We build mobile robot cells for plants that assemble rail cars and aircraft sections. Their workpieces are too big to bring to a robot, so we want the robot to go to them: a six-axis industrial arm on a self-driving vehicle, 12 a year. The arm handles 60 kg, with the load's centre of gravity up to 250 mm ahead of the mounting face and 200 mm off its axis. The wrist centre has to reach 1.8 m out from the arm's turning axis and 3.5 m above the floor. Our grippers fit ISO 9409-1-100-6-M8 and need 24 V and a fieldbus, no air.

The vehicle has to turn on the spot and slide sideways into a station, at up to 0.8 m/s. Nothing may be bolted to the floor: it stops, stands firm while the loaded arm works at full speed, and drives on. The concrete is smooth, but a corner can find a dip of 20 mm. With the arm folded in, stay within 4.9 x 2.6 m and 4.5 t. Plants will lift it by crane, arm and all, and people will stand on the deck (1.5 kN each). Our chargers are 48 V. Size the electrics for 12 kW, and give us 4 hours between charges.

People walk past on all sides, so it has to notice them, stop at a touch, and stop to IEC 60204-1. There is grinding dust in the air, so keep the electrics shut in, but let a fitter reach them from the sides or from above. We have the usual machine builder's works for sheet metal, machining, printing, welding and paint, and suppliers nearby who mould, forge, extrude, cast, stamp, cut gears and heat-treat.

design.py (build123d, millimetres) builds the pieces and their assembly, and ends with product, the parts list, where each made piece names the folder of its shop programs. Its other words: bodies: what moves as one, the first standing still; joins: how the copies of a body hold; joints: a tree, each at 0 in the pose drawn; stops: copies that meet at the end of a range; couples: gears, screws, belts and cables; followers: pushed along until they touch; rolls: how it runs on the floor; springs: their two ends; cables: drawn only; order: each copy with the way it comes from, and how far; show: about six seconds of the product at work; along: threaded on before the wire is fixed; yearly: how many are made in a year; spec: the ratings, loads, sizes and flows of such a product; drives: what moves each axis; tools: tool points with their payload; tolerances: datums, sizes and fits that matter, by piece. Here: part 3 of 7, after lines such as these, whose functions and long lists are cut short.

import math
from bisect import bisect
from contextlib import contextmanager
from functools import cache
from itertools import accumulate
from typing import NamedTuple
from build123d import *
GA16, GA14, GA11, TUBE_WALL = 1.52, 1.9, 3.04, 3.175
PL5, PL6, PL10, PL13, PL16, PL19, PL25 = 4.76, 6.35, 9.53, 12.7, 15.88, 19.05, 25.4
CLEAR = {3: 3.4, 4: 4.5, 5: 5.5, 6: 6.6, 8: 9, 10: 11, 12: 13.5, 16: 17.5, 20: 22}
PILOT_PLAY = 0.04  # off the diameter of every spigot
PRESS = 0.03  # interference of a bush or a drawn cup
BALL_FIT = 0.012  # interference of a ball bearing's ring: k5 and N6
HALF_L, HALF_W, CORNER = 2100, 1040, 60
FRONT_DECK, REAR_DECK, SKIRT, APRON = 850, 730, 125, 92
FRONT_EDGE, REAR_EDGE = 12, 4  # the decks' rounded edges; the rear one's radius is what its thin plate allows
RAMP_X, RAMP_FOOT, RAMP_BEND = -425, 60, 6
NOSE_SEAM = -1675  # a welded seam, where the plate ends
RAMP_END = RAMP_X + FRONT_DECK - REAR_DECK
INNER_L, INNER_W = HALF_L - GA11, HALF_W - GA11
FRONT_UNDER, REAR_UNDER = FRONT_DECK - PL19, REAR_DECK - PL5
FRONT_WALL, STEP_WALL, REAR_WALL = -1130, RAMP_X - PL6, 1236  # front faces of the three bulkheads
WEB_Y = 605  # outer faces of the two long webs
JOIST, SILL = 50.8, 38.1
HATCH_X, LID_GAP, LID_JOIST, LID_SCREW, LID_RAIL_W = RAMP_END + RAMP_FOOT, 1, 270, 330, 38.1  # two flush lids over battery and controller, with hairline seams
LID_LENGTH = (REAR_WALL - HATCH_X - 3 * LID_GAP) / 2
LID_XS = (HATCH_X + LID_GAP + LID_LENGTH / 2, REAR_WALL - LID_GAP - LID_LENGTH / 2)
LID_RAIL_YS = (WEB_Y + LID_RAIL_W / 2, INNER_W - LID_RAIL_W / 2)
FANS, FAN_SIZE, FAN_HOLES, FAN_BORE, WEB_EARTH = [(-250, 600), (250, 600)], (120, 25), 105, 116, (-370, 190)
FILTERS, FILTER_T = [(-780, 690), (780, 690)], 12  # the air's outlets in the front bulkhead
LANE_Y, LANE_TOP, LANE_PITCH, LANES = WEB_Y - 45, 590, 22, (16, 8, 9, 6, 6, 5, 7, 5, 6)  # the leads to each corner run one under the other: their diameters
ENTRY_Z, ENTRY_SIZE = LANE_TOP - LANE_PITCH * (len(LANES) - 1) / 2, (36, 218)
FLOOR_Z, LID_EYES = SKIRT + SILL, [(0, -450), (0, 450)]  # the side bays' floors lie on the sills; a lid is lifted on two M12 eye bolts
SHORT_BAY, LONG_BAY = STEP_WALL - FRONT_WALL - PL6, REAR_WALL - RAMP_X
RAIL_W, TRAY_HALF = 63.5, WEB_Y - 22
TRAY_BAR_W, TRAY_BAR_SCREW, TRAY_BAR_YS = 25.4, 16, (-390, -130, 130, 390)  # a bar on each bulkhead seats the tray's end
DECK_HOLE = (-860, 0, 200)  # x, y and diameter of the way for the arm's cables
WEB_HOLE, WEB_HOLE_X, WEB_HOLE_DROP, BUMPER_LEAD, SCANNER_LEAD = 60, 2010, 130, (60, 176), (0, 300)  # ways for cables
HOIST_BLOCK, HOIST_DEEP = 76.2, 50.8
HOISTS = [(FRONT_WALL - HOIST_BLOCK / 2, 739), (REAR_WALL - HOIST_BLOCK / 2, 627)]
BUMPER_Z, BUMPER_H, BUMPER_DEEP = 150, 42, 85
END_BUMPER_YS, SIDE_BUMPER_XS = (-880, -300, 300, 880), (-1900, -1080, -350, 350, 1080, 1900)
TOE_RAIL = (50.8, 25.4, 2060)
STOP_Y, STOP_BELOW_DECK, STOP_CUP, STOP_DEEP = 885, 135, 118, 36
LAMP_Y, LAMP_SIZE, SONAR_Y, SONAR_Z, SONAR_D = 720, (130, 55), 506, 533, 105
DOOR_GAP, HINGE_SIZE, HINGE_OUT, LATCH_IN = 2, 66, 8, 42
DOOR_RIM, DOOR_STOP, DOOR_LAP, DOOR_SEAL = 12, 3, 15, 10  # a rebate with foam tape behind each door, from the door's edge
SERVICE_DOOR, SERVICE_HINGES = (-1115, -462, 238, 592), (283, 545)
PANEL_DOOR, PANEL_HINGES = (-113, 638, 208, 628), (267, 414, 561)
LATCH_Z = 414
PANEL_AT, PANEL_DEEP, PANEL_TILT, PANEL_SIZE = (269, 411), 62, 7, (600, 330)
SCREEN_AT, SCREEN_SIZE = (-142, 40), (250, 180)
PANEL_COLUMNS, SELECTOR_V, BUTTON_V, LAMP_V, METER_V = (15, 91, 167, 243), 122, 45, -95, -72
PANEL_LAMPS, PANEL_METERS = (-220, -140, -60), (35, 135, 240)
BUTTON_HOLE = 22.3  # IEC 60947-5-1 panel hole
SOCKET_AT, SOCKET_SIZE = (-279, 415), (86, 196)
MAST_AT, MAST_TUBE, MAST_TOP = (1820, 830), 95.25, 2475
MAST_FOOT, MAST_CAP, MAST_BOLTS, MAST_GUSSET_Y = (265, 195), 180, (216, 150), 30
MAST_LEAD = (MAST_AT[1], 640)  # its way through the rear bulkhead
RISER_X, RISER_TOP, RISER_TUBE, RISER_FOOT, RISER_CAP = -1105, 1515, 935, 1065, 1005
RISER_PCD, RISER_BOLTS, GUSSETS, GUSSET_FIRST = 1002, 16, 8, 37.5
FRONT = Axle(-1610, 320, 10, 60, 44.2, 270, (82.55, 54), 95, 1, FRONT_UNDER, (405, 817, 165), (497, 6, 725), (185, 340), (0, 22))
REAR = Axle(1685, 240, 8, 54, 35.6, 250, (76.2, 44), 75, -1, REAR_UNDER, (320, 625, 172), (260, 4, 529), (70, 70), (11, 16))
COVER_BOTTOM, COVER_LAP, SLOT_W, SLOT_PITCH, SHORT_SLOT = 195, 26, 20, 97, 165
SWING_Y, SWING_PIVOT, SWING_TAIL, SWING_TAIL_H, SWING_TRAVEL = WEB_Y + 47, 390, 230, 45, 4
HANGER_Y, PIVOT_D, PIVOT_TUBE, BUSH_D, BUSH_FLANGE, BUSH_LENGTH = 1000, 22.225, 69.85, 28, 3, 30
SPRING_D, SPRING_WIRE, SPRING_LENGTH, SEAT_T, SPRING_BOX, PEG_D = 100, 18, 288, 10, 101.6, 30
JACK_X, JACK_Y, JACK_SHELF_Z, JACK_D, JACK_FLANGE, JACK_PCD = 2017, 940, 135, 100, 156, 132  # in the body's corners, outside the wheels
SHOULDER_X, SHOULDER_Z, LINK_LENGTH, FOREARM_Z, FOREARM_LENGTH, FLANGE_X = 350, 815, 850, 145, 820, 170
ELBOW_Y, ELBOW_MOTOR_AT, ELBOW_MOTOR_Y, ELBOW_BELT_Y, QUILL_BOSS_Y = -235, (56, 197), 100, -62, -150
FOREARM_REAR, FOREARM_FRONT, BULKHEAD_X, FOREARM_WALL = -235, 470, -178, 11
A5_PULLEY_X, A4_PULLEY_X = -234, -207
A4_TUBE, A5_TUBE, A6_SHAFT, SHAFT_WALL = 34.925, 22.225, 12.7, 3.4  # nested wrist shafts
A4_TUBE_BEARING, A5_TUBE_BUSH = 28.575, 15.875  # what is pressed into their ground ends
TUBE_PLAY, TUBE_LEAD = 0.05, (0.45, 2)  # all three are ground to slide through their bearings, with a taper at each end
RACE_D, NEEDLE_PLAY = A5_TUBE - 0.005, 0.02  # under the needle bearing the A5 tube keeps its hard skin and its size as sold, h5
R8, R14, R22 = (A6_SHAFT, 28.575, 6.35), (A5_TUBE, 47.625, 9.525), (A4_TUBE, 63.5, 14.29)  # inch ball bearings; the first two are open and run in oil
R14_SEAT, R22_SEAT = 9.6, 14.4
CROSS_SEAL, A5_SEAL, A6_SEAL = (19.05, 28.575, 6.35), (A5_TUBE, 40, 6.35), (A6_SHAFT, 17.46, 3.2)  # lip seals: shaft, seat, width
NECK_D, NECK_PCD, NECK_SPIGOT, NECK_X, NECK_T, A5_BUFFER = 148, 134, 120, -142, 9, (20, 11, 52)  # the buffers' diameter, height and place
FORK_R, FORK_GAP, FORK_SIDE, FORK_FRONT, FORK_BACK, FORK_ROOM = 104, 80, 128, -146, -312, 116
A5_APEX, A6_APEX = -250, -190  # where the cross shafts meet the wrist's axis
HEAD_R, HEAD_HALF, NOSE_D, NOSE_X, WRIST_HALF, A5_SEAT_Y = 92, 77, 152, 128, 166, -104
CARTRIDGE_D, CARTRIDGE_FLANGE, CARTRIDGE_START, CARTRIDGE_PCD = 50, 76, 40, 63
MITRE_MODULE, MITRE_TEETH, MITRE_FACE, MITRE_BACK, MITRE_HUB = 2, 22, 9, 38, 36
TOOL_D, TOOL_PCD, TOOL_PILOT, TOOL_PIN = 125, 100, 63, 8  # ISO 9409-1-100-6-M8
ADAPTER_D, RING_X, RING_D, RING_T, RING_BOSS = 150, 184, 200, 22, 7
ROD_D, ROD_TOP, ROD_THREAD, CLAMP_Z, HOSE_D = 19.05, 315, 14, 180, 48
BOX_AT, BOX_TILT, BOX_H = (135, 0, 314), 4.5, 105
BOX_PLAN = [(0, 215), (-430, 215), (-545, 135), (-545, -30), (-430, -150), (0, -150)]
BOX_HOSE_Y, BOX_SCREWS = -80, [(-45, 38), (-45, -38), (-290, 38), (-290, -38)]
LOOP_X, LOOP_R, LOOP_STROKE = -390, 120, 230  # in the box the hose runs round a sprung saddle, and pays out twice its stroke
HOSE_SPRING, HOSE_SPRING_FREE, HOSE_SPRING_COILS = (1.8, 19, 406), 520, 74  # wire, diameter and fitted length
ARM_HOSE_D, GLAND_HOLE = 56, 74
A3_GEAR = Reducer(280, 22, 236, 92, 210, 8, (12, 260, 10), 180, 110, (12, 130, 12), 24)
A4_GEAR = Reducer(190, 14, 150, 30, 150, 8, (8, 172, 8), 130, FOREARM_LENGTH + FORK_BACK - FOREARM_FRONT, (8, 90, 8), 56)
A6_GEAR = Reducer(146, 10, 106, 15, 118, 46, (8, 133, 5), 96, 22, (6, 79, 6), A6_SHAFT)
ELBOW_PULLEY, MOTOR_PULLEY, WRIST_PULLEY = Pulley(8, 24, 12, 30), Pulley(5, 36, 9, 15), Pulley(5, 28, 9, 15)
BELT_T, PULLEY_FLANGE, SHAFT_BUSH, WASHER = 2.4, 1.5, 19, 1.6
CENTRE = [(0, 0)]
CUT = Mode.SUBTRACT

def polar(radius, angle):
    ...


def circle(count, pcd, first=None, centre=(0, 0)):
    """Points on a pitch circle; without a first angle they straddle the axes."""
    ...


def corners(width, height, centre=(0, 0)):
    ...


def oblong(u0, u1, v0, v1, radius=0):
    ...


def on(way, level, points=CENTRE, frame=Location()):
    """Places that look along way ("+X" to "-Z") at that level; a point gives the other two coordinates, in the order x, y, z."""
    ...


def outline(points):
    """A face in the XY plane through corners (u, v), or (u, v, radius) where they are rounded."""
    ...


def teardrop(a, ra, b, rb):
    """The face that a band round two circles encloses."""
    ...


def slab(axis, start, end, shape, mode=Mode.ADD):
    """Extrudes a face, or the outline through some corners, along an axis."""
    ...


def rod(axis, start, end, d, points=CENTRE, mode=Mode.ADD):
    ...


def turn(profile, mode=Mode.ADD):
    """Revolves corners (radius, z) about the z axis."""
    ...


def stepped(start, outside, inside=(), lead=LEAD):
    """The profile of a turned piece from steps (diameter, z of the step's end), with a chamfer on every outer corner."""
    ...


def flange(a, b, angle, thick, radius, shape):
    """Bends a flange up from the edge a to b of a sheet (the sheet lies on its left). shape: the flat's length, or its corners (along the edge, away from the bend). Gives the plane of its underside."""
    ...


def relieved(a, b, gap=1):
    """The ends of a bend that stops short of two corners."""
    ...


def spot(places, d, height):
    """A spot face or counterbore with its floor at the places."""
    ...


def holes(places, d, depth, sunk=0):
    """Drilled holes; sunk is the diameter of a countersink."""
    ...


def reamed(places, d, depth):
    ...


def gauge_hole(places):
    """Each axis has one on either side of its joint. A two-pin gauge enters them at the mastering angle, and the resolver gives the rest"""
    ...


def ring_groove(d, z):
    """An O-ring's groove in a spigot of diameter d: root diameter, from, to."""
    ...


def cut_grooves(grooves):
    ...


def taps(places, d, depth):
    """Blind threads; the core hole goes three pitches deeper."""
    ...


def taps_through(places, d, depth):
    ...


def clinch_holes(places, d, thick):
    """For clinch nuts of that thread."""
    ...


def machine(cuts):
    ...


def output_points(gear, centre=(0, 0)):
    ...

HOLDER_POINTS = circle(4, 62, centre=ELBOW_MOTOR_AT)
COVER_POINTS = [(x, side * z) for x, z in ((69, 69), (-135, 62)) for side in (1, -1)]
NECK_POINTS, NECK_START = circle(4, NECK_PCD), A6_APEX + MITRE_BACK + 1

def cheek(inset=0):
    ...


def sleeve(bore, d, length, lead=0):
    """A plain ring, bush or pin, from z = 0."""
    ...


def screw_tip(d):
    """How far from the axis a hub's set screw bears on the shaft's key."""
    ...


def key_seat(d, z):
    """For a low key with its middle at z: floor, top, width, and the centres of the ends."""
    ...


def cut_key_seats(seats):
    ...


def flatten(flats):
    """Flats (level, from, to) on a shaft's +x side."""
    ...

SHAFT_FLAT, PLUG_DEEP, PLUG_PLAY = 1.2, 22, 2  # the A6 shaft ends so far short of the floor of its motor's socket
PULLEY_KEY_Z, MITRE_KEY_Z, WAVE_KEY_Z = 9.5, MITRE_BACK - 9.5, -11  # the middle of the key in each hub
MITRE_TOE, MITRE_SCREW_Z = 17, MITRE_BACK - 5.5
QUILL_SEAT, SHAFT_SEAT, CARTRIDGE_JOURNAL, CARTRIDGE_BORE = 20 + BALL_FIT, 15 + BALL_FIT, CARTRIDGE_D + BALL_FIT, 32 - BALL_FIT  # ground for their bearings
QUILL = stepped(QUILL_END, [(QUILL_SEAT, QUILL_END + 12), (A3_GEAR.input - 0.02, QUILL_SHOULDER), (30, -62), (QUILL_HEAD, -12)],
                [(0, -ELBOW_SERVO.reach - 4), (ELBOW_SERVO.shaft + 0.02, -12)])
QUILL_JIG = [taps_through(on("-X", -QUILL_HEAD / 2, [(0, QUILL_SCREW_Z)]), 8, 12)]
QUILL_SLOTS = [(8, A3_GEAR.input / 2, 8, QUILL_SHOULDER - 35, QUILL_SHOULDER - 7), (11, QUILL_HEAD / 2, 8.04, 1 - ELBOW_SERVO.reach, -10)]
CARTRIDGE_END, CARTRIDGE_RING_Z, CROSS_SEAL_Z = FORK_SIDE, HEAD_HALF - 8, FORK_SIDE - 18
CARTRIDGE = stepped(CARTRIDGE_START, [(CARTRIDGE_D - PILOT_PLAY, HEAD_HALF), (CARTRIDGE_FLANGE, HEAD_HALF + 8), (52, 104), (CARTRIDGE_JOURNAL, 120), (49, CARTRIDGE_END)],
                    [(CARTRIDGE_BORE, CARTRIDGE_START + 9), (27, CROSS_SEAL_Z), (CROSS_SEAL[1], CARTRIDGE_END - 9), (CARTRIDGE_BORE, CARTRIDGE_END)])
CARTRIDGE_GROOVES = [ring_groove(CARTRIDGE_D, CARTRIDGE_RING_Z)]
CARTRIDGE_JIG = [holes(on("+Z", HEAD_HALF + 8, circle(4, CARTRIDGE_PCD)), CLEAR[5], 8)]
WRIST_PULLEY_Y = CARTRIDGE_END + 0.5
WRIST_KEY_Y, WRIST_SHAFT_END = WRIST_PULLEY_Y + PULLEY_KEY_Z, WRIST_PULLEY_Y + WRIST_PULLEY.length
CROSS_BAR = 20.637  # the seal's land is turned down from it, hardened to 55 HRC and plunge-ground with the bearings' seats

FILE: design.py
CROSS_SHAFT = stepped(MITRE_TOE, [(A6_SHAFT - 0.02, MITRE_BACK), (SHAFT_SEAT, CARTRIDGE_START + 9), (CROSS_BAR, CROSS_SEAL_Z - 12),
                                  (CROSS_SEAL[0], CARTRIDGE_END - 9), (SHAFT_SEAT, WRIST_PULLEY_Y), (A6_SHAFT - 0.02, WRIST_SHAFT_END)])
CROSS_SHAFT_KEYS = [key_seat(A6_SHAFT, z) for z in (MITRE_KEY_Z, WRIST_KEY_Y)]
CROSS_SHIM = (15.1, 20)  # bore and outside: it bears on a 6002's inner ring only
TOOL_START = NOSE_X + A6_GEAR.face
TOOL_FLANGE = stepped(TOOL_START - 3, [(TOOL_D - PILOT_PLAY, FLANGE_X)], [(A6_GEAR.carrier, TOOL_START), (30, FLANGE_X - 6), (TOOL_PILOT, FLANGE_X)])
TOOL_POINTS, TOOL_PIN_AT = circle(6, TOOL_PCD, 0), [polar(TOOL_PCD / 2, 90)]
TOOL_FLANGE_CUTS = [spot(on("+Z", FLANGE_X - 10, output_points(A6_GEAR)), 11, 10), holes(on("+Z", FLANGE_X - 10, output_points(A6_GEAR)), CLEAR[6], FLANGE_X - 10 - TOOL_START),
                    taps(on("+Z", FLANGE_X, TOOL_POINTS), 8, 13), reamed(on("+Z", FLANGE_X, TOOL_PIN_AT), TOOL_PIN + 0.01, 10)]
ADAPTER = stepped(TOOL_START - 3, [(ADAPTER_D, RING_X), (TOOL_PILOT - PILOT_PLAY, RING_X + 5)], [(TOOL_D, FLANGE_X), (32, RING_X + 5)])
RING_POINTS, ADAPTER_SCREW_X = circle(8, 137), RING_X - 8.5
ADAPTER_CUTS = [spot(on("+Z", ADAPTER_SCREW_X, TOOL_POINTS), 14.5, RING_X - ADAPTER_SCREW_X), holes(on("+Z", ADAPTER_SCREW_X, TOOL_POINTS), CLEAR[8], ADAPTER_SCREW_X - FLANGE_X),
                taps(on("+Z", RING_X, RING_POINTS), 6, 14), reamed(on("+Z", RING_X, TOOL_PIN_AT), TOOL_PIN - 0.02, RING_X - FLANGE_X)]
ADAPTER_JIG = [gauge_hole(on("-Y", -ADAPTER_D / 2, [(0, FLANGE_X - 12)]))]
RING_FACE, TOOL_SCREW_X = RING_X + RING_T + RING_BOSS, RING_X + 13
HOSE_RING = stepped(RING_X, [(RING_D, RING_X + RING_T), (TOOL_D, RING_FACE)], [(TOOL_PILOT, RING_X + 6), (0, RING_FACE - 6), (TOOL_PILOT, RING_FACE)], 1)
# The ring's face repeats the flange, ISO 9409-1-100-6-M8; one dowel clocks flange, adapter and ring.
HOSE_RING_CUTS = [spot(on("+Z", TOOL_SCREW_X, RING_POINTS), 11, RING_X + RING_T - TOOL_SCREW_X), holes(on("+Z", TOOL_SCREW_X, RING_POINTS), CLEAR[6], TOOL_SCREW_X - RING_X),
                  taps(on("+Z", RING_FACE, TOOL_POINTS), 8, 18), reamed(on("+Z", RING_FACE, TOOL_PIN_AT), TOOL_PIN + 0.01, RING_FACE - RING_X)]
RING_SIDE = on("+X", RING_D / 2, [(0, RING_X + RING_T / 2)])  # a screw for the tool's earth strap
HOSE_RING_JIG = [taps(on("+Y", RING_D / 2, [(0, RING_X + RING_T / 2)]), ROD_THREAD, 28), taps(RING_SIDE, 12, 23)]
ROD_FOOT, ROD_NECK = RING_D / 2 - 24, (11, 3)
HOSE_ROD = stepped(ROD_FOOT, [(ROD_THREAD, RING_D / 2 - ROD_NECK[1]), (ROD_NECK[0], RING_D / 2), (ROD_D, ROD_TOP)], lead=1)
HOSE_ROD_JIG = [holes(on("+X", ROD_D / 2, [(0, ROD_TOP - 12)]), 6, ROD_D)]  # for the bar that tightens it
A6_SHAFT_START = FOREARM_REAR - PL16 + 8 - PLUG_DEEP + PLUG_PLAY
A6_SHAFT_LENGTH = FOREARM_LENGTH + NECK_X - 0.5 - A6_SHAFT_START
A5_TUBE_LENGTH = FOREARM_LENGTH + A5_APEX - MITRE_TOE - A5_PULLEY_X
A4_TUBE_LENGTH = FOREARM_FRONT + A4_GEAR.face - 9 - A4_PULLEY_X
A4_TUBE_SEATS = [(A4_TUBE_BEARING - PRESS, 0, SHAFT_BUSH + 1)]
A5_TUBE_SEATS = [(A5_TUBE_BUSH - PRESS, A5_TUBE_LENGTH - SHAFT_BUSH - 1, A5_TUBE_LENGTH)]
A5_SEAL_SEAT = [reamed(on("-Z", 0), A6_SEAL[1], 4)]
RACE_START, RACE_END = A4_PULLEY_X - A5_PULLEY_X - 0.5, A4_PULLEY_X - A5_PULLEY_X + SHAFT_BUSH + 3
A5_RACE = [((A5_TUBE - TUBE_PLAY) / 2, RACE_START - 1), (RACE_D / 2, RACE_START), (RACE_D / 2, RACE_END), ((A5_TUBE - TUBE_PLAY) / 2, RACE_END + 1)]
CLIP_X, CLIP_ROOT, CLIP_T = FOREARM_LENGTH + FORK_BACK, 21.31, 0.79  # the circlip behind the fork's bearing
A5_TUBE_GROOVES = [(CLIP_ROOT, CLIP_X - A5_PULLEY_X - CLIP_T - 0.03, CLIP_X - A5_PULLEY_X + 0.1)]
A4_TUBE_KEYS = [key_seat(A4_TUBE, z) for z in (MOTOR_PULLEY.length - PULLEY_KEY_Z, FOREARM_FRONT + WAVE_KEY_Z - A4_PULLEY_X)]
A5_TUBE_KEYS = [key_seat(A5_TUBE, z) for z in (MOTOR_PULLEY.length - PULLEY_KEY_Z, A5_TUBE_LENGTH + MITRE_TOE - MITRE_KEY_Z)]
A6_SHAFT_KEYS = [key_seat(A6_SHAFT, FOREARM_LENGTH + A6_APEX + MITRE_KEY_Z - A6_SHAFT_START)]
A6_SHAFT_FLATS = [(A6_SHAFT / 2 - SHAFT_FLAT, -2, PLUG_DEEP + 2)]
NECK_PLATE = stepped(NECK_START, [(NECK_SPIGOT - PILOT_PLAY, NECK_X), (NECK_D, NECK_X + NECK_T)], [(R8[1] - BALL_FIT, NECK_START + R8[2]), (24, NECK_X), (0, NECK_X + NECK_T)])
NECK_RING_X, A5_BUFFERS = NECK_START + 3.5, circle(2, 2 * A5_BUFFER[2])
NECK_GROOVES = [ring_groove(NECK_SPIGOT, NECK_RING_X)]
NECK_JIG = [holes(on("+Z", NECK_X + NECK_T, NECK_POINTS), CLEAR[5], NECK_T), taps(on("+Z", NECK_X + NECK_T, A5_BUFFERS), 5, 10)]
STEADY_BORE = 13  # it clears the shaft wherever the glue lets it set, and bears only if the shaft starts to whirl
STEADY_BUSH = stepped(0, [(A5_TUBE - 2 * SHAFT_WALL - 0.225, SHAFT_BUSH)], [(STEADY_BORE, SHAFT_BUSH)], 0.3)
SPACER_LENGTH = A5_APEX - MITRE_BACK - FORK_BACK - R14_SEAT
THRUST_SPACER = stepped(0, [(30, SPACER_LENGTH)], [(22.5, SPACER_LENGTH)])


def make_turned(profile, cuts=(), keys=(), grooves=()):
    with BuildPart() as part:
        turn(profile)
        cut_grooves(grooves)
        machine(cuts)
        cut_key_seats(keys)
    return part.part


def make_quill():
    return make_turned(QUILL, QUILL_JIG, QUILL_SLOTS)


def make_quill_key():
    floor, _, width, start, end = QUILL_SLOTS[0]
    with BuildPart() as part:
        slab("X", floor, screw_tip(A3_GEAR.input), teardrop((0, start), width / 2, (0, end), width / 2))
    return part.part


def make_cartridge():
    return make_turned(CARTRIDGE, CARTRIDGE_JIG, grooves=CARTRIDGE_GROOVES)


def make_cross_shaft():
    return make_turned(CROSS_SHAFT, keys=CROSS_SHAFT_KEYS)


def make_tool_flange():
    return make_turned(TOOL_FLANGE, TOOL_FLANGE_CUTS)


def make_tool_adapter():
    return make_turned(ADAPTER, ADAPTER_CUTS + ADAPTER_JIG)


def make_hose_ring():
    return make_turned(HOSE_RING, HOSE_RING_CUTS + HOSE_RING_JIG)


def make_hose_rod():
    return make_turned(HOSE_ROD, HOSE_ROD_JIG)


def make_steady_bush():
    """Halfway along the A5 tube, in the fork's oil; without it the A6 shaft would whirl under full speed."""
    return make_turned(STEADY_BUSH)


def make_thrust_spacer():
    """Takes the hollow mitre gear's thrust to the fork's bearing."""
    return make_turned(THRUST_SPACER)


def tapered(d, length, race=()):
    """A long shaft's outside, with a lead-in at each end; race: the corners of a raised land."""
    less, long = TUBE_LEAD
    return [(d / 2 - less, 0), (d / 2, long), *race, (d / 2, length - long), (d / 2 - less, length)]


def make_hollow_shaft(d, length, seats, keys, cuts=(), grooves=(), race=()):
    inner = d / 2 - SHAFT_WALL
    with BuildPart() as part:
        add(make_turned([*tapered(d - TUBE_PLAY, length, race), (inner, length), (inner, 0)], cuts, keys, grooves))
        for bore, start, stop in seats:
            rod("Z", start, stop, bore, mode=CUT)
    return part.part


def make_a4_tube():
    return make_hollow_shaft(A4_TUBE, A4_TUBE_LENGTH, A4_TUBE_SEATS, A4_TUBE_KEYS)


def make_a5_tube():
    return make_hollow_shaft(A5_TUBE, A5_TUBE_LENGTH, A5_TUBE_SEATS, A5_TUBE_KEYS, A5_SEAL_SEAT, A5_TUBE_GROOVES, A5_RACE)


def make_a6_shaft():
    with BuildPart() as part:
        add(make_turned([(0, 0), *tapered(A6_SHAFT - TUBE_PLAY, A6_SHAFT_LENGTH), (0, A6_SHAFT_LENGTH)], keys=A6_SHAFT_KEYS))
        flatten(A6_SHAFT_FLATS)
    return part.part


def make_circlip():
    with BuildPart() as part:
        add(sleeve(CLIP_ROOT, 25.2, CLIP_T))
        slab("Z", 0, CLIP_T, oblong(-20, 0, -1.5, 1.5), CUT)
    return part.part


def make_neck_plate():
    """Closes the fork's gear room, and carries the A6 shaft's bearing right beside its mitre gear."""
    return make_turned(NECK_PLATE, NECK_JIG, grooves=NECK_GROOVES)


def make_wrist_cover():
    """The same on both cheeks; z = 0 lies on the fork."""
    high = WRIST_HALF - FORK_SIDE - 6
    with BuildPart() as part:
        slab("Z", 0, high, cheek())
        fillet(part.faces().sort_by(Axis.Z)[-1].edges(), 20)
        turn([(0, high - 1), (68, high - 1), (62, high + 6, 3), (0, high + 6)])
        with BuildPart(mode=Mode.PRIVATE) as room:
            slab("Z", 0, high - 4, cheek(4))
            fillet(room.faces().sort_by(Axis.Z)[-1].edges(), 16)
            rod("Z", 0, high, 20, COVER_POINTS, CUT)
        add(room.part, mode=CUT)
        machine([spot(on("+Z", 7, COVER_POINTS), 11, high), holes(on("+Z", 7, COVER_POINTS), CLEAR[5], 7)])
    return part.part


HOLDER_EYE = Location(Plane((185, -150, 245), z_dir=(0.8, -0.55, -0.25)))  # a hose's width and more from the link

def make_hose_holder():
    """Caps the quill's bearing. Its eye sends the arm's hose forward, into the one sector round the elbow that the link never sweeps."""
    x, z = ELBOW_MOTOR_AT
    with BuildPart() as part:
        rod("Y", QUILL_BOSS_Y - 10, QUILL_BOSS_Y, 82, [ELBOW_MOTOR_AT])
        slab("Y", QUILL_BOSS_Y - 30, QUILL_BOSS_Y, [(x - 30, z - 12, 5), (x + 120, z - 12, 10), (x + 130, z + 22), (x + 60, z + 12, 20), (x - 30, z + 12, 5)])
        with Locations(HOLDER_EYE):
            Cylinder(ARM_HOSE_D / 2 + 12, 44)
            Cylinder(ARM_HOSE_D / 2 - 0.5, 44, mode=CUT)  # a rib, which snaps into a groove of the hose
        with Locations(*(HOLDER_EYE * Pos(0, 0, side * 41) for side in (1, -1))):
            Cylinder(ARM_HOSE_D / 2 + 1, 80, mode=CUT)
        rod("Y", QUILL_BOSS_Y - 2, QUILL_BOSS_Y, 35, [ELBOW_MOTOR_AT], CUT)
        machine([holes(on("-Y", QUILL_BOSS_Y - 10, HOLDER_POINTS), CLEAR[6], 10)])
    return part.part


def make_hose_guard(d, length):
    """A ball of two half shells. Its rib grips a groove of the hose, and its mouths flare for the hose's bend."""
    r, half = ARM_HOSE_D / 2 - 0.5, length / 2
    with BuildPart() as part:
        Sphere(d / 2)
        rod("Z", -half, half, d + 2, mode=Mode.INTERSECT)
        turn([(0, -half), (r + half / 4, -half), (r, -3), (r, 3), (r + half / 4, half), (0, half)], CUT)
    return part.part


CLAMP_X, CLAMP_HALF, CLAMP_SCREW = (-86, -30), 19, [(18, 20)]
TOOL_SOCKETS = [(-22, -16), (22, -16)]  # M12, IEC 61076-2: power and fieldbus; their plugs pass on either side of the rod, under the collar
HOSE_END = CLAMP_X[1] - 28  # before it lies a room in which the two leads part


def make_hose_clamp():
    """A slit collar on the rod, with an eye whose rib snaps into a groove of the corrugated hose; the origin lies on the rod's axis."""
    with BuildPart() as part:
        slab("Z", -4, 44, oblong(-36, 28, -CLAMP_HALF, CLAMP_HALF, 8))
        rod("X", *CLAMP_X, 84, [(0, 0)])
        fillet(part.edges().filter_by(GeomType.CIRCLE).filter_by(lambda e: e.radius > 40 and e.center().X < CLAMP_X[0] + 1), 8)
        rod("X", CLAMP_X[0], CLAMP_X[1] - 10, HOSE_D - 1, mode=CUT)
        for start, end in ((CLAMP_X[0], CLAMP_X[0] + 14), (CLAMP_X[0] + 16, HOSE_END)):
            rod("X", start, end, HOSE_D + 2, mode=CUT)
        rod("X", HOSE_END, CLAMP_X[1] - 10, 70, mode=CUT)
        rod("X", CLAMP_X[1] - 10, CLAMP_X[1], 12.1, TOOL_SOCKETS, CUT)
        rod("Z", -4, 44, ROD_D, mode=CUT)
        slab("Z", -4, 44, oblong(0, 28, -1, 1), CUT)
        machine([holes(on("+Y", CLAMP_HALF, CLAMP_SCREW), CLEAR[6], 2 * CLAMP_HALF)])
    return part.part


def make_tool_socket():
    return make_turned(stepped(-10, [(12, 0), (16, 12)], [(0, 4), (11, 12)]))


def hex_nut(d, flats, high, collar=0):
    """collar: the height of a lock nut's nylon ring."""
    with BuildPart() as part:
        slab("Z", 0, high, [polar(flats / math.sqrt(3), 60 * k) for k in range(6)])
        rod("Z", 0, high + collar, 0.9 * flats)
        rod("Z", 0, high + collar, d, mode=CUT)
    return part.part


BOX_BEND, BOX_SIDE_SCREWS = 2, [(-60, 14), (-370, 14)]
BOX_SIDES = (BOX_PLAN[0][1], BOX_PLAN[-1][1])
BOX_INLET, BOX_WAY, BOX_HOSE_Z = (-365, -122), 24, 60
GUIDE_D, GUIDE_Y, GUIDE_Z, GUIDE_ENDS, GUIDE_SUNK = 12.7, BOX_HOSE_Y + LOOP_R, 23, (-34, -506), 14  # the saddle's rod, between its two supports
SUPPORTS = [Pos(GUIDE_ENDS[0], GUIDE_Y, 0), Pos(GUIDE_ENDS[1], GUIDE_Y, 0) * Rot(0, 0, 180)]
ANCHOR, JUNCTION, JUNCTION_SIZE = Pos(LOOP_X + LOOP_STROKE, GUIDE_Y + LOOP_R, 0), Pos(BOX_INLET[0], BOX_INLET[1] + 4, 0), (110, 52, 90)
SUPPORT_SCREWS, ANCHOR_SCREWS, JUNCTION_SCREWS, FOOT_TOP = [(9, -22), (9, 22)], [(12, -38), (12, 38)], [(-42, 0), (42, 0)], GA14 + 6
JUNCTION_TAPS = [taps(on("+Z", 0, JUNCTION_SCREWS), 5, 10)]
BOX_FEET = [(SUPPORTS[0], SUPPORT_SCREWS), (SUPPORTS[1], SUPPORT_SCREWS), (ANCHOR, ANCHOR_SCREWS)]


def make_hose_saddle():
    """Slides on its rod and on two skids; the origin lies under the middle of the hose's loop."""
    r, low, high = LOOP_R - HOSE_D / 2, BOX_HOSE_Z - HOSE_D / 2 - 1, BOX_HOSE_Z + HOSE_D / 2 + 1
    tail, spring = GUIDE_ENDS[1] - LOOP_X, GUIDE_ENDS[0] - HOSE_SPRING[2] - LOOP_X
    with BuildPart() as part:
        revolve(Plane.YZ * outline([(0, low), (r - 4, low), (r - 4, low - 4), (r + 16, low - 4), (r + 16, low), (r, low), (r, high), (r + 16, high), (r + 16, high + 4),
                                    (r - 4, high + 4), (r - 4, low + 4), (0, low + 4)]), Axis.Z, 180)
        slab("X", tail, spring, oblong(-12, 12, GUIDE_Z - 11, low + 0.5, 3))
        rod("Z", GA14 + 0.3, low, 12, [(-12, -54), (-12, 54)])
        rod("X", tail, spring, GUIDE_D + 0.3, [(0, GUIDE_Z)], CUT)
    return part.part


def make_guide_rod():
    return sleeve(0, GUIDE_D, GUIDE_ENDS[0] - GUIDE_ENDS[1] + 2 * GUIDE_SUNK)


def make_hose_spring():
    wire, d, length = HOSE_SPRING
    return sleeve(d - 2 * wire, d, length)


def make_rod_support():
    with BuildPart() as part:
        slab("Z", GA14, FOOT_TOP, oblong(0, 18, -30, 30, 3))
        slab("X", 0, 18, [(-13, GA14), (13, GA14), (13, GUIDE_Z + 11, 6), (-13, GUIDE_Z + 11, 6)])
        rod("X", 0, GUIDE_SUNK + 0.2, GUIDE_D + 0.2, [(0, GUIDE_Z)], CUT)
        rod("Z", 0, FOOT_TOP, CLEAR[4], SUPPORT_SCREWS, CUT)
    return part.part


def make_hose_anchor():
    """Its rib holds the hose's inner end, and its face ends the saddle's stroke."""
    axis = [(0, BOX_HOSE_Z)]
    with BuildPart() as part:
        slab("Z", GA14, FOOT_TOP, oblong(0, 30, -44, 44, 3))
        slab("X", 0, 30, [(-31, GA14), (31, GA14), (31, BOX_HOSE_Z + 31, 24), (-31, BOX_HOSE_Z + 31, 24)])
        rod("X", 0, 30, HOSE_D - 1, axis, CUT)
        for start in (0, 16):
            rod("X", start, start + 14, HOSE_D + 2, axis, CUT)
        rod("Z", 0, FOOT_TOP, CLEAR[4], ANCHOR_SCREWS, CUT)
    return part.part


def make_junction_box():
    """Under the hose box; here the trunks part into the leads of four motors and the tool"""
    w, d, h = JUNCTION_SIZE
    with BuildPart() as part:
        slab("Z", -h, 0, oblong(-w / 2, w / 2, -d / 2, d / 2, 6))
        rod("Z", -4, 0, BOX_WAY + 12, mode=CUT)
        machine(JUNCTION_TAPS)
    return part.part


def make_box_lid():
    """Made upside down: the roof is z = 0, and y is mirrored."""
    set_back = GA14 + BOX_BEND
    with BuildSketch() as plan:
        add(outline([(x, -y) for x, y in BOX_PLAN[::-1]]))
        offset(amount=-set_back, kind=Kind.INTERSECTION)
    points = sorted((tuple(v)[:2] for v in plan.vertices()), key=lambda p: math.atan2(p[1], p[0] + 250) % math.tau)
    with BuildPart() as part:
        slab("Z", 0, GA14, points)
        for a, b in zip(points, points[1:]):
            flange(*relieved(a, b), 90, GA14, BOX_BEND, BOX_H - set_back)
        for side in BOX_SIDES:
            rod("Y", -side - 3, -side + 3, CLEAR[4], [(x, BOX_H - z) for x, z in BOX_SIDE_SCREWS], CUT)
    return part.part


BOX_NUTS = [place for frame, points in BOX_FEET for place in on("-Z", 0, points, frame)]
BOX_FLOOR_JIG = [clinch_holes(BOX_NUTS, 4, GA14),
                 *(clinch_holes(on(way, side - int(way[0] + "1") * GA14, BOX_SIDE_SCREWS), 4, GA14) for way, side in zip(("+Y", "-Y"), BOX_SIDES))]


def make_box_floor():
    set_back = GA14 + BOX_BEND
    near, far, rear = BOX_SIDES[0] - GA14 - set_back, BOX_SIDES[1] + GA14 + set_back, BOX_PLAN[1][0] + 8
    with BuildPart() as part:
        slab("Z", 0, GA14, [(-set_back - 8, far), (-set_back - 8, near), (rear, near), (-530, 125), (-530, -20), (rear, far)])
        flange(*relieved((-set_back - 8, far), (-set_back - 8, near)), 90, GA14, BOX_BEND, BOX_H - 2 * set_back - 1)
        flange(*relieved((-set_back - 8, near), (rear, near)), 90, GA14, BOX_BEND, 22)
        flange(*relieved((rear, far), (-set_back - 8, far)), 90, GA14, BOX_BEND, 22)
        rod("X", -12, 0, HOSE_D + 10, [(BOX_HOSE_Y, BOX_HOSE_Z)], CUT)
        rod("X", -12, 0, 22, [(140, BOX_HOSE_Z)], CUT)
        rod("Z", 0, GA14, BOX_WAY, [BOX_INLET], CUT)
        machine([holes(on("-Z", 0, JUNCTION_SCREWS, JUNCTION), CLEAR[5], GA14)])
        rod("Z", 0, GA14, CLEAR[8], BOX_SCREWS, CUT)
        machine(BOX_FLOOR_JIG)
    return part.part


# ================================================================ vehicle frame and skins
def make_plate(shape, thick, rounds=(), windows=(), cuts=()):
    """A flat piece from z = 0: its outline, less round holes (diameter, points), windows and what is drilled."""
    with BuildPart() as part:
        slab("Z", 0, thick, shape)
        for d, points in rounds:
            rod("Z", 0, thick, d, points, CUT)
        for window in windows:
            slab("Z", 0, thick, window, CUT)
        machine(cuts)
    return part.part


def make_box_tube(width, height, wall, length, cuts=()):
    with BuildPart() as part:
        slab("Z", 0, length, oblong(-width / 2, width / 2, -height / 2, height / 2, 2 * wall))
        slab("Z", 0, length, oblong(wall - width / 2, width / 2 - wall, wall - height / 2, height / 2 - wall, wall), CUT)
        machine(cuts)
    return part.part


def deck_end(seam, end):
    way = math.copysign(1, end)
    return [(seam, -HALF_W), (end - way * CORNER, -HALF_W), (end, CORNER - HALF_W), (end, HALF_W - CORNER), (end - way * CORNER, HALF_W), (seam, HALF_W)]


RISER_POINTS = circle(RISER_BOLTS, RISER_PCD, GUSSET_FIRST + 90 / GUSSETS)
RISER_DECK_JIG = [taps_through(on("+Z", PL19, [(RISER_X + x, y) for x, y in RISER_POINTS]), 16, PL19)]
MAST_PAD_JIG = [taps_through(on("+Z", PL13, corners(*MAST_BOLTS)), 12, PL13)]
MAST_HOLE = 40


def make_deck(plate, radius, seams):
    """Rounds the upper edges of a deck's plate, but for those that lie on a seam at one of these x."""
    with BuildPart() as part:
        add(plate)
        rim = part.faces().sort_by(Axis.Z)[-1].outer_wire()
        fillet([edge for edge in rim.edges() if all(abs(edge.center().X - x) > 1 for x in seams)], radius)
    return part.part


def make_nose_deck():
    return make_deck(make_plate(deck_end(NOSE_SEAM, -HALF_L), PL19), FRONT_EDGE, [NOSE_SEAM])


def make_riser_deck():
    plate = make_plate(oblong(NOSE_SEAM, RAMP_X, -HALF_W, HALF_W), PL19, [(DECK_HOLE[2], [DECK_HOLE[:2]])], cuts=RISER_DECK_JIG)
    return make_deck(plate, FRONT_EDGE, [NOSE_SEAM, RAMP_X])


def make_ramp():
    toe = RAMP_END + RAMP_BEND * math.tan(math.radians(22.5))
    slope = (RAMP_END - RAMP_X) * math.sqrt(2) - (toe - RAMP_END) - PL5
    with BuildPart() as part:
        slab("Z", 0, PL5, oblong(toe, HATCH_X, -HALF_W, HALF_W))
        flange((toe, HALF_W), (toe, -HALF_W), 45, PL5, RAMP_BEND, slope)  # its side edges stay square
    return part.part


LID_POINTS = [p for y in LID_RAIL_YS for p in corners(2 * LID_SCREW, 2 * y)]
LID_JIG = [holes(on("+Z", PL5, LID_POINTS), CLEAR[6], PL5, 13.44)]


def make_deck_lid():
    plate = make_plate(corners(LID_LENGTH, 2 * HALF_W), PL5, [(CLEAR[12], LID_EYES)], cuts=LID_JIG)
    return make_deck(plate, REAR_EDGE, [-LID_LENGTH / 2, LID_LENGTH / 2])


def make_rear_deck():
    plate = make_plate(deck_end(REAR_WALL, HALF_L), PL5, [(CLEAR[12], corners(*MAST_BOLTS, MAST_AT)), (MAST_HOLE, [MAST_AT])])
    return make_deck(plate, REAR_EDGE, [REAR_WALL])


def make_mast_pad():
    return make_plate(oblong(-MAST_FOOT[0] / 2, MAST_FOOT[0] / 2, -MAST_FOOT[1] / 2, MAST_FOOT[1] / 2, 10), PL13, [(MAST_HOLE, CENTRE)], cuts=MAST_PAD_JIG)


def make_bulkhead(top, windows, rounds=(), cuts=()):
    return make_plate(oblong(-INNER_W, INNER_W, SKIRT, top), PL6, rounds, windows, cuts)


FAN_JIG, FILTER_JIG = ([taps_through(on("+Z", PL6, [p for c in centres for p in corners(FAN_HOLES, FAN_HOLES, c)]), 4, PL6)] for centres in (FANS, FILTERS))
ENTRY_POINTS = [(side * LANE_Y, ENTRY_Z) for side in (-1, 1)]
ENTRY_WINDOWS = [corners(*ENTRY_SIZE, point) for point in ENTRY_POINTS]
EARTH_JIG = [taps_through(on("+Z", PL6, [WEB_EARTH]), 6, PL6)]


def make_front_bulkhead():
    """Closed but for the air filters and the cable entries."""
    return make_bulkhead(FRONT_UNDER, ENTRY_WINDOWS, [(FAN_BORE, FILTERS)], FILTER_JIG)


def make_step_bulkhead():
    """Between the two equipment bays, with two windows each side."""
    return make_bulkhead(FRONT_UNDER, [oblong(*sorted((side * y0, side * y1)), SKIRT + 110, FRONT_UNDER - 130, 30)
                                       for side in (1, -1) for y0, y1 in ((50, WEB_Y - 26), (WEB_Y + 30, 985))])


def make_rear_bulkhead():
    """Closed but for the fans and the cable entries."""
    return make_bulkhead(REAR_UNDER, ENTRY_WINDOWS, [(FAN_BORE, FANS), (14, [MAST_LEAD])], FAN_JIG)


def under_ramp():
    """The upper edge of a wall that runs forward under the ramp."""
    drop = PL5 * math.sqrt(2)
    return [(RAMP_X + FRONT_DECK - drop - REAR_UNDER, REAR_UNDER, RAMP_BEND + PL5), (RAMP_X, FRONT_DECK - drop)]


def make_short_web():
    x0 = FRONT_WALL + PL6
    return make_plate(oblong(x0, STEP_WALL, SKIRT, FRONT_UNDER), PL6, windows=[oblong(x0 + 110, STEP_WALL - 110, SKIRT + 110, FRONT_UNDER - 200, 60)])


def make_long_web():
    return make_plate([(RAMP_X, SKIRT), (REAR_WALL, SKIRT), (REAR_WALL, REAR_UNDER), *under_ramp()], PL6,
                      windows=[oblong(x, x + 440, SKIRT + 110, REAR_UNDER - 120, 60) for x in (-340, 185, 710)], cuts=EARTH_JIG)


def pivot_x(axle):
    return axle.x + axle.inward * SWING_PIVOT


def tail_x(axle):
    return axle.x - axle.inward * SWING_TAIL


def wall_x(axle):
    """The bulkhead's face in that axle's bay."""
    return FRONT_WALL if axle is FRONT else REAR_WALL + PL6


KEEPER_SPAN = 40
PEG_RISE = (SWING_PIVOT + SWING_TAIL) * math.sin(math.radians(SWING_TRAVEL))


def pivot_hole(axle, thick):
    return reamed(on("+Z", thick, [(pivot_x(axle), axle.radius)]), PIVOT_D + 0.03, thick)


def web_jig(axle):
    return [pivot_hole(axle, PL10), taps_through(on("+Z", PL10, [(pivot_x(axle), axle.radius + KEEPER_SPAN)]), 8, PL10)]


def make_wheel_web(axle):
    """Notched for the gearbox; the ends of the slot stop the swing arm, which its preloaded spring keeps at or near the lower one."""
    x0, x1 = sorted((wall_x(axle), -axle.inward * INNER_L))
    notch, slot = 105, PEG_D / 2 + 2
    shape = [(x0, SKIRT), (axle.x - notch, SKIRT), (axle.x - notch, axle.radius + notch + 20, 100), (axle.x + notch, axle.radius + notch + 20, 100),
             (axle.x + notch, SKIRT), (x1, SKIRT), (x1, axle.deck), (x0, axle.deck)]
    stop = oblong(tail_x(axle) - slot, tail_x(axle) + slot, axle.radius - PEG_D / 2, axle.radius + PEG_RISE + PEG_D / 2, 10)
    windows = [oblong(*sorted((axle.x + axle.inward * 170, wall_x(axle) - axle.inward * 80)), axle.radius + 120, axle.deck - 90, 50)]
    if axle is FRONT:
        windows.append(oblong(60 - HALF_L, tail_x(axle) - 70, SKIRT + 120, axle.deck - 220, 50))
    return make_plate(shape, PL10, [(WEB_HOLE, [(-axle.inward * WEB_HOLE_X, axle.deck - WEB_HOLE_DROP)])], [stop, *windows], web_jig(axle))


def make_front_web():
    return make_wheel_web(FRONT)


def make_rear_web():
    return make_wheel_web(REAR)


def make_hanger(axle):
    x, tip, (below, above) = wall_x(axle), pivot_x(axle) - axle.inward * 42, axle.hanger
    return make_plate([(x, axle.radius - below), (tip, axle.radius - 36, 20), (tip, axle.radius + 36, 20), (x, axle.radius + above)], PL16, cuts=[pivot_hole(axle, PL16)])


def make_front_hanger():
    return make_hanger(FRONT)


def make_rear_hanger():
    return make_hanger(REAR)


JOIST_HALF = WEB_Y - PL6 - 3


def make_joist():
    return make_box_tube(JOIST, JOIST, TUBE_WALL, 2 * JOIST_HALF)


def make_short_sill():
    return make_box_tube(SILL, SILL, TUBE_WALL, SHORT_BAY)


def make_long_sill():
    return make_box_tube(SILL, SILL, TUBE_WALL, LONG_BAY)


def make_toe_rail():
    return make_box_tube(TOE_RAIL[0], TOE_RAIL[1], TUBE_WALL, TOE_RAIL[2])


def make_spring_box():
    return make_box_tube(SPRING_BOX, SPRING_BOX, PL6, 118)


RAIL_MIDDLE = WEB_Y - PL6 - RAIL_W / 2


def tray_stations(length):
    count = round(length / 330) + 1
    return [60 + k * (length - 120) / (count - 1) for k in range(count)]


def rail_jig(length):
    return [taps_through(on("-Y", -PL19 / 2, [(0, z) for z in tray_stations(length)]), 12, PL19)]


LID_RAIL_JIG = [taps_through(on("+Y", PL10 / 2, [(0, x + side * LID_SCREW - HATCH_X) for x in LID_XS for side in (-1, 1)]), 6, PL10)]


def make_short_rail():
    return make_plate(corners(RAIL_W, PL19), SHORT_BAY, cuts=rail_jig(SHORT_BAY))


def make_long_rail():
    return make_plate(corners(RAIL_W, PL19), LONG_BAY, cuts=rail_jig(LONG_BAY))


TRAY_BAR_HALF = RAIL_MIDDLE - RAIL_W / 2
TRAY_BAR_JIG = [taps_through(on("+Y", PL6 / 2, [(TRAY_BAR_SCREW - TRAY_BAR_W / 2, TRAY_BAR_HALF + y) for y in TRAY_BAR_YS]), 6, PL6)]


def make_tray_bar():
    """With the rails it makes a closed, level seat all round a tray."""
    return make_plate(corners(TRAY_BAR_W, PL6), 2 * TRAY_BAR_HALF, cuts=TRAY_BAR_JIG)


def make_lid_rail():
    """Stiffens the upper edge of a web or a skin, and takes the lids' screws."""
    return make_plate(corners(LID_RAIL_W, PL10), REAR_WALL - HATCH_X, cuts=LID_RAIL_JIG)


HOIST_JIG = [taps_through(on("+Z", HOIST_DEEP), 24, HOIST_DEEP)]
JACK_POINTS = circle(4, JACK_PCD)
JACK_SHELF_JIG = [taps_through(on("+Z", PL25, JACK_POINTS), 12, PL25)]


def make_hoist_block():
    with BuildPart() as part:
        slab("Z", 0, HOIST_DEEP, corners(HOIST_BLOCK, HOIST_BLOCK))
        machine(HOIST_JIG)
    return part.part


def make_jack_shelf():
    """Fills a corner between side skin and end skin, and reaches behind the swing arm's tail to the web; the origin lies on the jack's axis."""
    end, side, web, back, neck = INNER_L - JACK_X, INNER_W - JACK_Y, WEB_Y - JACK_Y, -80, -38
    return make_plate([(neck, web), (end, web), (end, side - CORNER), (end - CORNER, side), (back, side), (back, -130, 40), (neck, -210, 40)], PL25,
                      [(JACK_D + 4, CENTRE)], cuts=JACK_SHELF_JIG)


def make_corner_plate():
    return make_plate([(0, 0), (-CORNER, 0), (0, -CORNER)], PL5)


def cover_shape(axle, inset=0):
    half, top, cut = axle.cover
    half, top, cut = half - inset, top - inset, cut - 0.6 * inset
    return [(-half, COVER_BOTTOM + inset, 4), (half, COVER_BOTTOM + inset, 4), (half, top - cut, 4), (half - cut, top, 4), (cut - half, top, 4), (-half, top - cut, 4)]


def cover_points(axle, x=0):
    half, top, cut = axle.cover
    edge = COVER_LAP / 2
    return [(x + side * u, v) for side in (1, -1) for u, v in ((half - cut - 22, top - edge), (half - edge, top - cut - 18), (half - edge, COVER_BOTTOM + edge))]


def make_wheel_cover(axle):
    length, count, top = axle.slots
    gap = 32
    slots = [(-length / 2, length / 2, top - k * SLOT_PITCH) for k in range(count)]
    slots += [(u, u + SHORT_SLOT, top - (k + 0.5) * SLOT_PITCH) for k in range(count - 1) for u in (gap / 2, -gap / 2 - SHORT_SLOT)]
    return make_plate(cover_shape(axle), GA14, [(CLEAR[6], cover_points(axle))], [teardrop((u0 + SLOT_W / 2, v), SLOT_W / 2, (u1 - SLOT_W / 2, v), SLOT_W / 2) for u0, u1, v in slots])


def make_front_cover():
    return make_wheel_cover(FRONT)


def make_rear_cover():
    return make_wheel_cover(REAR)


def apron_points(axle, x=0):
    return [(x + (axle.cover[0] - COVER_LAP) * k / 3, (APRON + SKIRT) / 2) for k in (-3, -1, 1, 3)]


def make_apron(axle):
    """The wheel's cover goes on under the bumper as a scuff strip."""
    return make_plate(oblong(-axle.cover[0], axle.cover[0], APRON, SKIRT + 15, 4), GA14, [(CLEAR[6], apron_points(axle))])


def make_front_apron():
    return make_apron(FRONT)


def make_rear_apron():
    return make_apron(REAR)


class Door(NamedTuple):
    edges: tuple
    hinges: tuple
    way: int  # from the hinges to the latch, along x

    @property
    def hinge_x(self):
        return self.edges[self.way < 0] - self.way * DOOR_GAP / 2

    @property
    def latch_x(self):
        return self.edges[self.way > 0] - self.way * LATCH_IN

    def hinge_points(self, side):
        """The screws in the door (side 1) or in the skin (-1)."""
        return [(self.hinge_x + side * self.way * HINGE_SCREW[0], z + v) for z in self.hinges for v in (HINGE_SCREW[1], -HINGE_SCREW[1])]


HINGE_SCREW = (21, 18)
DOORS = [Door(SERVICE_DOOR, SERVICE_HINGES, 1), Door(PANEL_DOOR, PANEL_HINGES, -1)]
BUMPER_SCREW_Z = BUMPER_Z + 22
SOCKET_SCREWS = corners(SOCKET_SIZE[0] - 22, SOCKET_SIZE[1] - 22)


def side_nuts(axle, door):
    """A side skin's clinch nuts, by thread."""
    front = axle is FRONT
    socket = [] if front else [(SOCKET_AT[0] + u, SOCKET_AT[1] + v) for u, v in SOCKET_SCREWS]
    return {6: cover_points(axle, axle.x) + apron_points(axle, axle.x) + [(x, BUMPER_SCREW_Z) for x in SIDE_BUMPER_XS if (x < RAMP_X) == front],
            **({5: DOORS[not front].hinge_points(-1) + socket} if door else {})}


def side_jig(axle, door):
    return [clinch_holes(on("+Z", GA11, points), d, GA11) for d, points in side_nuts(axle, door).items()]


def make_side_skin(axle, door):
    front, half = axle is FRONT, axle.cover[0]
    apron = [(axle.x - half, SKIRT), (axle.x - half, APRON, 4), (axle.x + half, APRON, 4), (axle.x + half, SKIRT)]
    if front:
        shape = [(CORNER - HALF_L, SKIRT), *apron, (RAMP_X, SKIRT), (RAMP_X, FRONT_UNDER), (CORNER - HALF_L, FRONT_UNDER)]
    else:
        shape = [(RAMP_X, SKIRT), *apron, (HALF_L - CORNER, SKIRT), (HALF_L - CORNER, REAR_UNDER), *under_ramp()]
    windows = [[(axle.x + u, v, r) for u, v, r in cover_shape(axle, COVER_LAP)]]
    if door:
        x0, x1, z0, z1 = DOORS[not front].edges
        windows.append(oblong(x0 - DOOR_GAP, x1 + DOOR_GAP, z0 - DOOR_GAP, z1 + DOOR_GAP, 4))
        if not front:
            windows.append(corners(52, 146, SOCKET_AT))
    return make_plate(shape, GA11, [(26, [HOISTS[not front]])] + [(10, [BUMPER_LEAD])] * (not front), windows, side_jig(axle, door))


def make_front_side_skin():  # the far one has a service door too
    return make_side_skin(FRONT, True)


def make_near_rear_skin():
    return make_side_skin(REAR, True)


def make_far_rear_skin():  # like the near one, without door and socket
    return make_side_skin(REAR, False)


# An end skin has its outer face at z = 0, x across the vehicle and y up.
SKIN_BEND, SCANNER_SCREWS = 4, [(0, 450), (0, 520)]
ON_CORNER = Location(Plane((CORNER / 2 - HALF_W, 0, CORNER / 2), (-1, 0, 1), (-1, 0, -1)))


def end_points(deck):
    """Stop buttons, marker lamps and sonar heads."""
    return [[(side * y, z) for side in (1, -1)] for y, z in ((STOP_Y, deck - STOP_BELOW_DECK), (LAMP_Y, deck - STOP_BELOW_DECK), (SONAR_Y, deck - FRONT_DECK + SONAR_Z))]


def lamp_screws(centres):
    return [(u + side * 48, v) for u, v in centres for side in (1, -1)]


END_BUMPER_POINTS = [(y, BUMPER_SCREW_Z) for y in END_BUMPER_YS]
# Screwed covers in front of the wheel motors and the jacks: half width, the screws' spread in parts of the width, and the middles
END_COVERS = {"Motor cover": (430, (1, 1 / 3), [0]), "Jack cover": (155, (1,), [-795, 795])}
END_COVER_Z, END_COVER_HALF = 360, 160


def end_cover_screws(name):
    """About the cover's middle; their heads keep clear of the scanners' beams."""
    half, spread, _ = END_COVERS[name]
    return [p for part in spread for p in corners(part * (2 * half - COVER_LAP), 2 * END_COVER_HALF - COVER_LAP)]


END_COVER_POINTS = [(y + u, END_COVER_Z + v) for name in END_COVERS for y in END_COVERS[name][2] for u, v in end_cover_screws(name)]
END_JIG = [clinch_holes(on("-Z", 0, END_BUMPER_POINTS + END_COVER_POINTS), 6, GA11), clinch_holes(on("+Z", 0, SCANNER_SCREWS, ON_CORNER), 6, GA11),
           holes(on("+Z", 0, [SCANNER_LEAD], ON_CORNER), 14, GA11)]


def make_end_skin(deck, top):
    set_back = (SKIN_BEND + GA11) * math.tan(math.radians(22.5))
    half, length = HALF_W - CORNER - set_back, CORNER * math.sqrt(2) - set_back - GA11 / math.sqrt(2)
    stops, lamps, sonars = end_points(deck)
    with BuildPart() as part:
        slab("Z", 0, GA11, oblong(-half, half, SKIRT, top))
        flange((half, SKIRT), (half, top), 45, GA11, SKIN_BEND, length)
        flange((-half, top), (-half, SKIRT), 45, GA11, SKIN_BEND, length)
        for d, points in ((100.5, stops), (12, lamps), (CLEAR[4], lamp_screws(lamps)), (30.5, sonars), (10, [BUMPER_LEAD])):
            rod("Z", 0, GA11, d, points, CUT)
        for half, _, middles in END_COVERS.values():
            for y in middles:
                slab("Z", 0, GA11, oblong(y - half + COVER_LAP, y + half - COVER_LAP, END_COVER_Z - END_COVER_HALF + COVER_LAP, END_COVER_Z + END_COVER_HALF - COVER_LAP, 4), CUT)
        machine(END_JIG)
    return part.part


def make_front_skin():
    return make_end_skin(FRONT_DECK, FRONT_UNDER)


def make_rear_skin():  # like the front
    return make_end_skin(REAR_DECK, REAR_UNDER)


def make_end_cover(name):
    half = END_COVERS[name][0]
    return make_plate(oblong(-half, half, -END_COVER_HALF, END_COVER_HALF, 4), GA14, [(CLEAR[6], end_cover_screws(name))])


def make_motor_cover():
    return make_end_cover("Motor cover")


def make_jack_cover():
    return make_end_cover("Jack cover")


STOP_FLOOR = 4 - STOP_DEEP
STOP_CUP_PROFILE = stepped(-STOP_DEEP, [(100, 0), (STOP_CUP, 3)], [(BUTTON_HOLE, STOP_FLOOR), (88, 3)])


def make_stop_cup():
    return make_turned(STOP_CUP_PROFILE)


# ================================================================ doors and control panel
PANEL = Location(Plane((PANEL_AT[0], PANEL_DEEP - HALF_W, PANEL_AT[1]), (1, 0, 0), (0, *polar(1, 180 - PANEL_TILT))))
PANEL_SCREWS = corners(PANEL_SIZE[0] - 32, PANEL_SIZE[1] - 32)
RECESS_JIG = [clinch_holes(on("+Z", GA14, PANEL_SCREWS), 4, GA14)]
RECESS = PANEL * Pos(0, 0, -GA11 - GA14)
SCREEN_SCREWS = corners(SCREEN_SIZE[0] - 18, SCREEN_SIZE[1] - 18, SCREEN_AT)
SELECTORS = [(u, SELECTOR_V) for u in PANEL_COLUMNS]
BUTTONS = [(u, BUTTON_V) for u in PANEL_COLUMNS]
PILOT_LAMPS = [(u, LAMP_V) for u in PANEL_LAMPS]
METERS = [(u, METER_V) for u in PANEL_METERS]


def door_jig(door):
    return [clinch_holes(on("+Z", GA11, door.hinge_points(1)), 5, GA11)]


def make_door(door, windows=()):
    return make_plate(oblong(*door.edges, 3), GA11, [(BUTTON_HOLE, [(door.latch_x, LATCH_Z)])], windows, door_jig(door))


def make_service_door():
    return make_door(DOORS[0])


def make_panel_door():
    middle = PANEL_AT[1] + (PANEL_DEEP - GA11) * math.tan(math.radians(PANEL_TILT))
    return make_door(DOORS[1], [corners(PANEL_SIZE[0] + 3, PANEL_SIZE[1] + 6, (PANEL_AT[0], middle))])


def door_outline(door, inset):
    """The door's edge, set in or out; the front bulkhead cuts it short."""
    x0, x1, z0, z1 = door.edges
    return oblong(max(x0 + inset, FRONT_WALL + PL6 + 0.5), x1 - inset, z0 + inset, z1 - inset, 3)


def make_door_stop(door):
    """The door shuts on it all round, which leaves the seal squeezed by a third."""
    return make_plate(door_outline(door, -DOOR_RIM - 4), GA11, windows=[door_outline(door, DOOR_STOP)])


def make_door_frame(door):
    """Lies on the stop and carries the seal; the latch's cam goes behind it."""
    return make_plate(door_outline(door, -DOOR_RIM), GA11, windows=[door_outline(door, DOOR_LAP)])
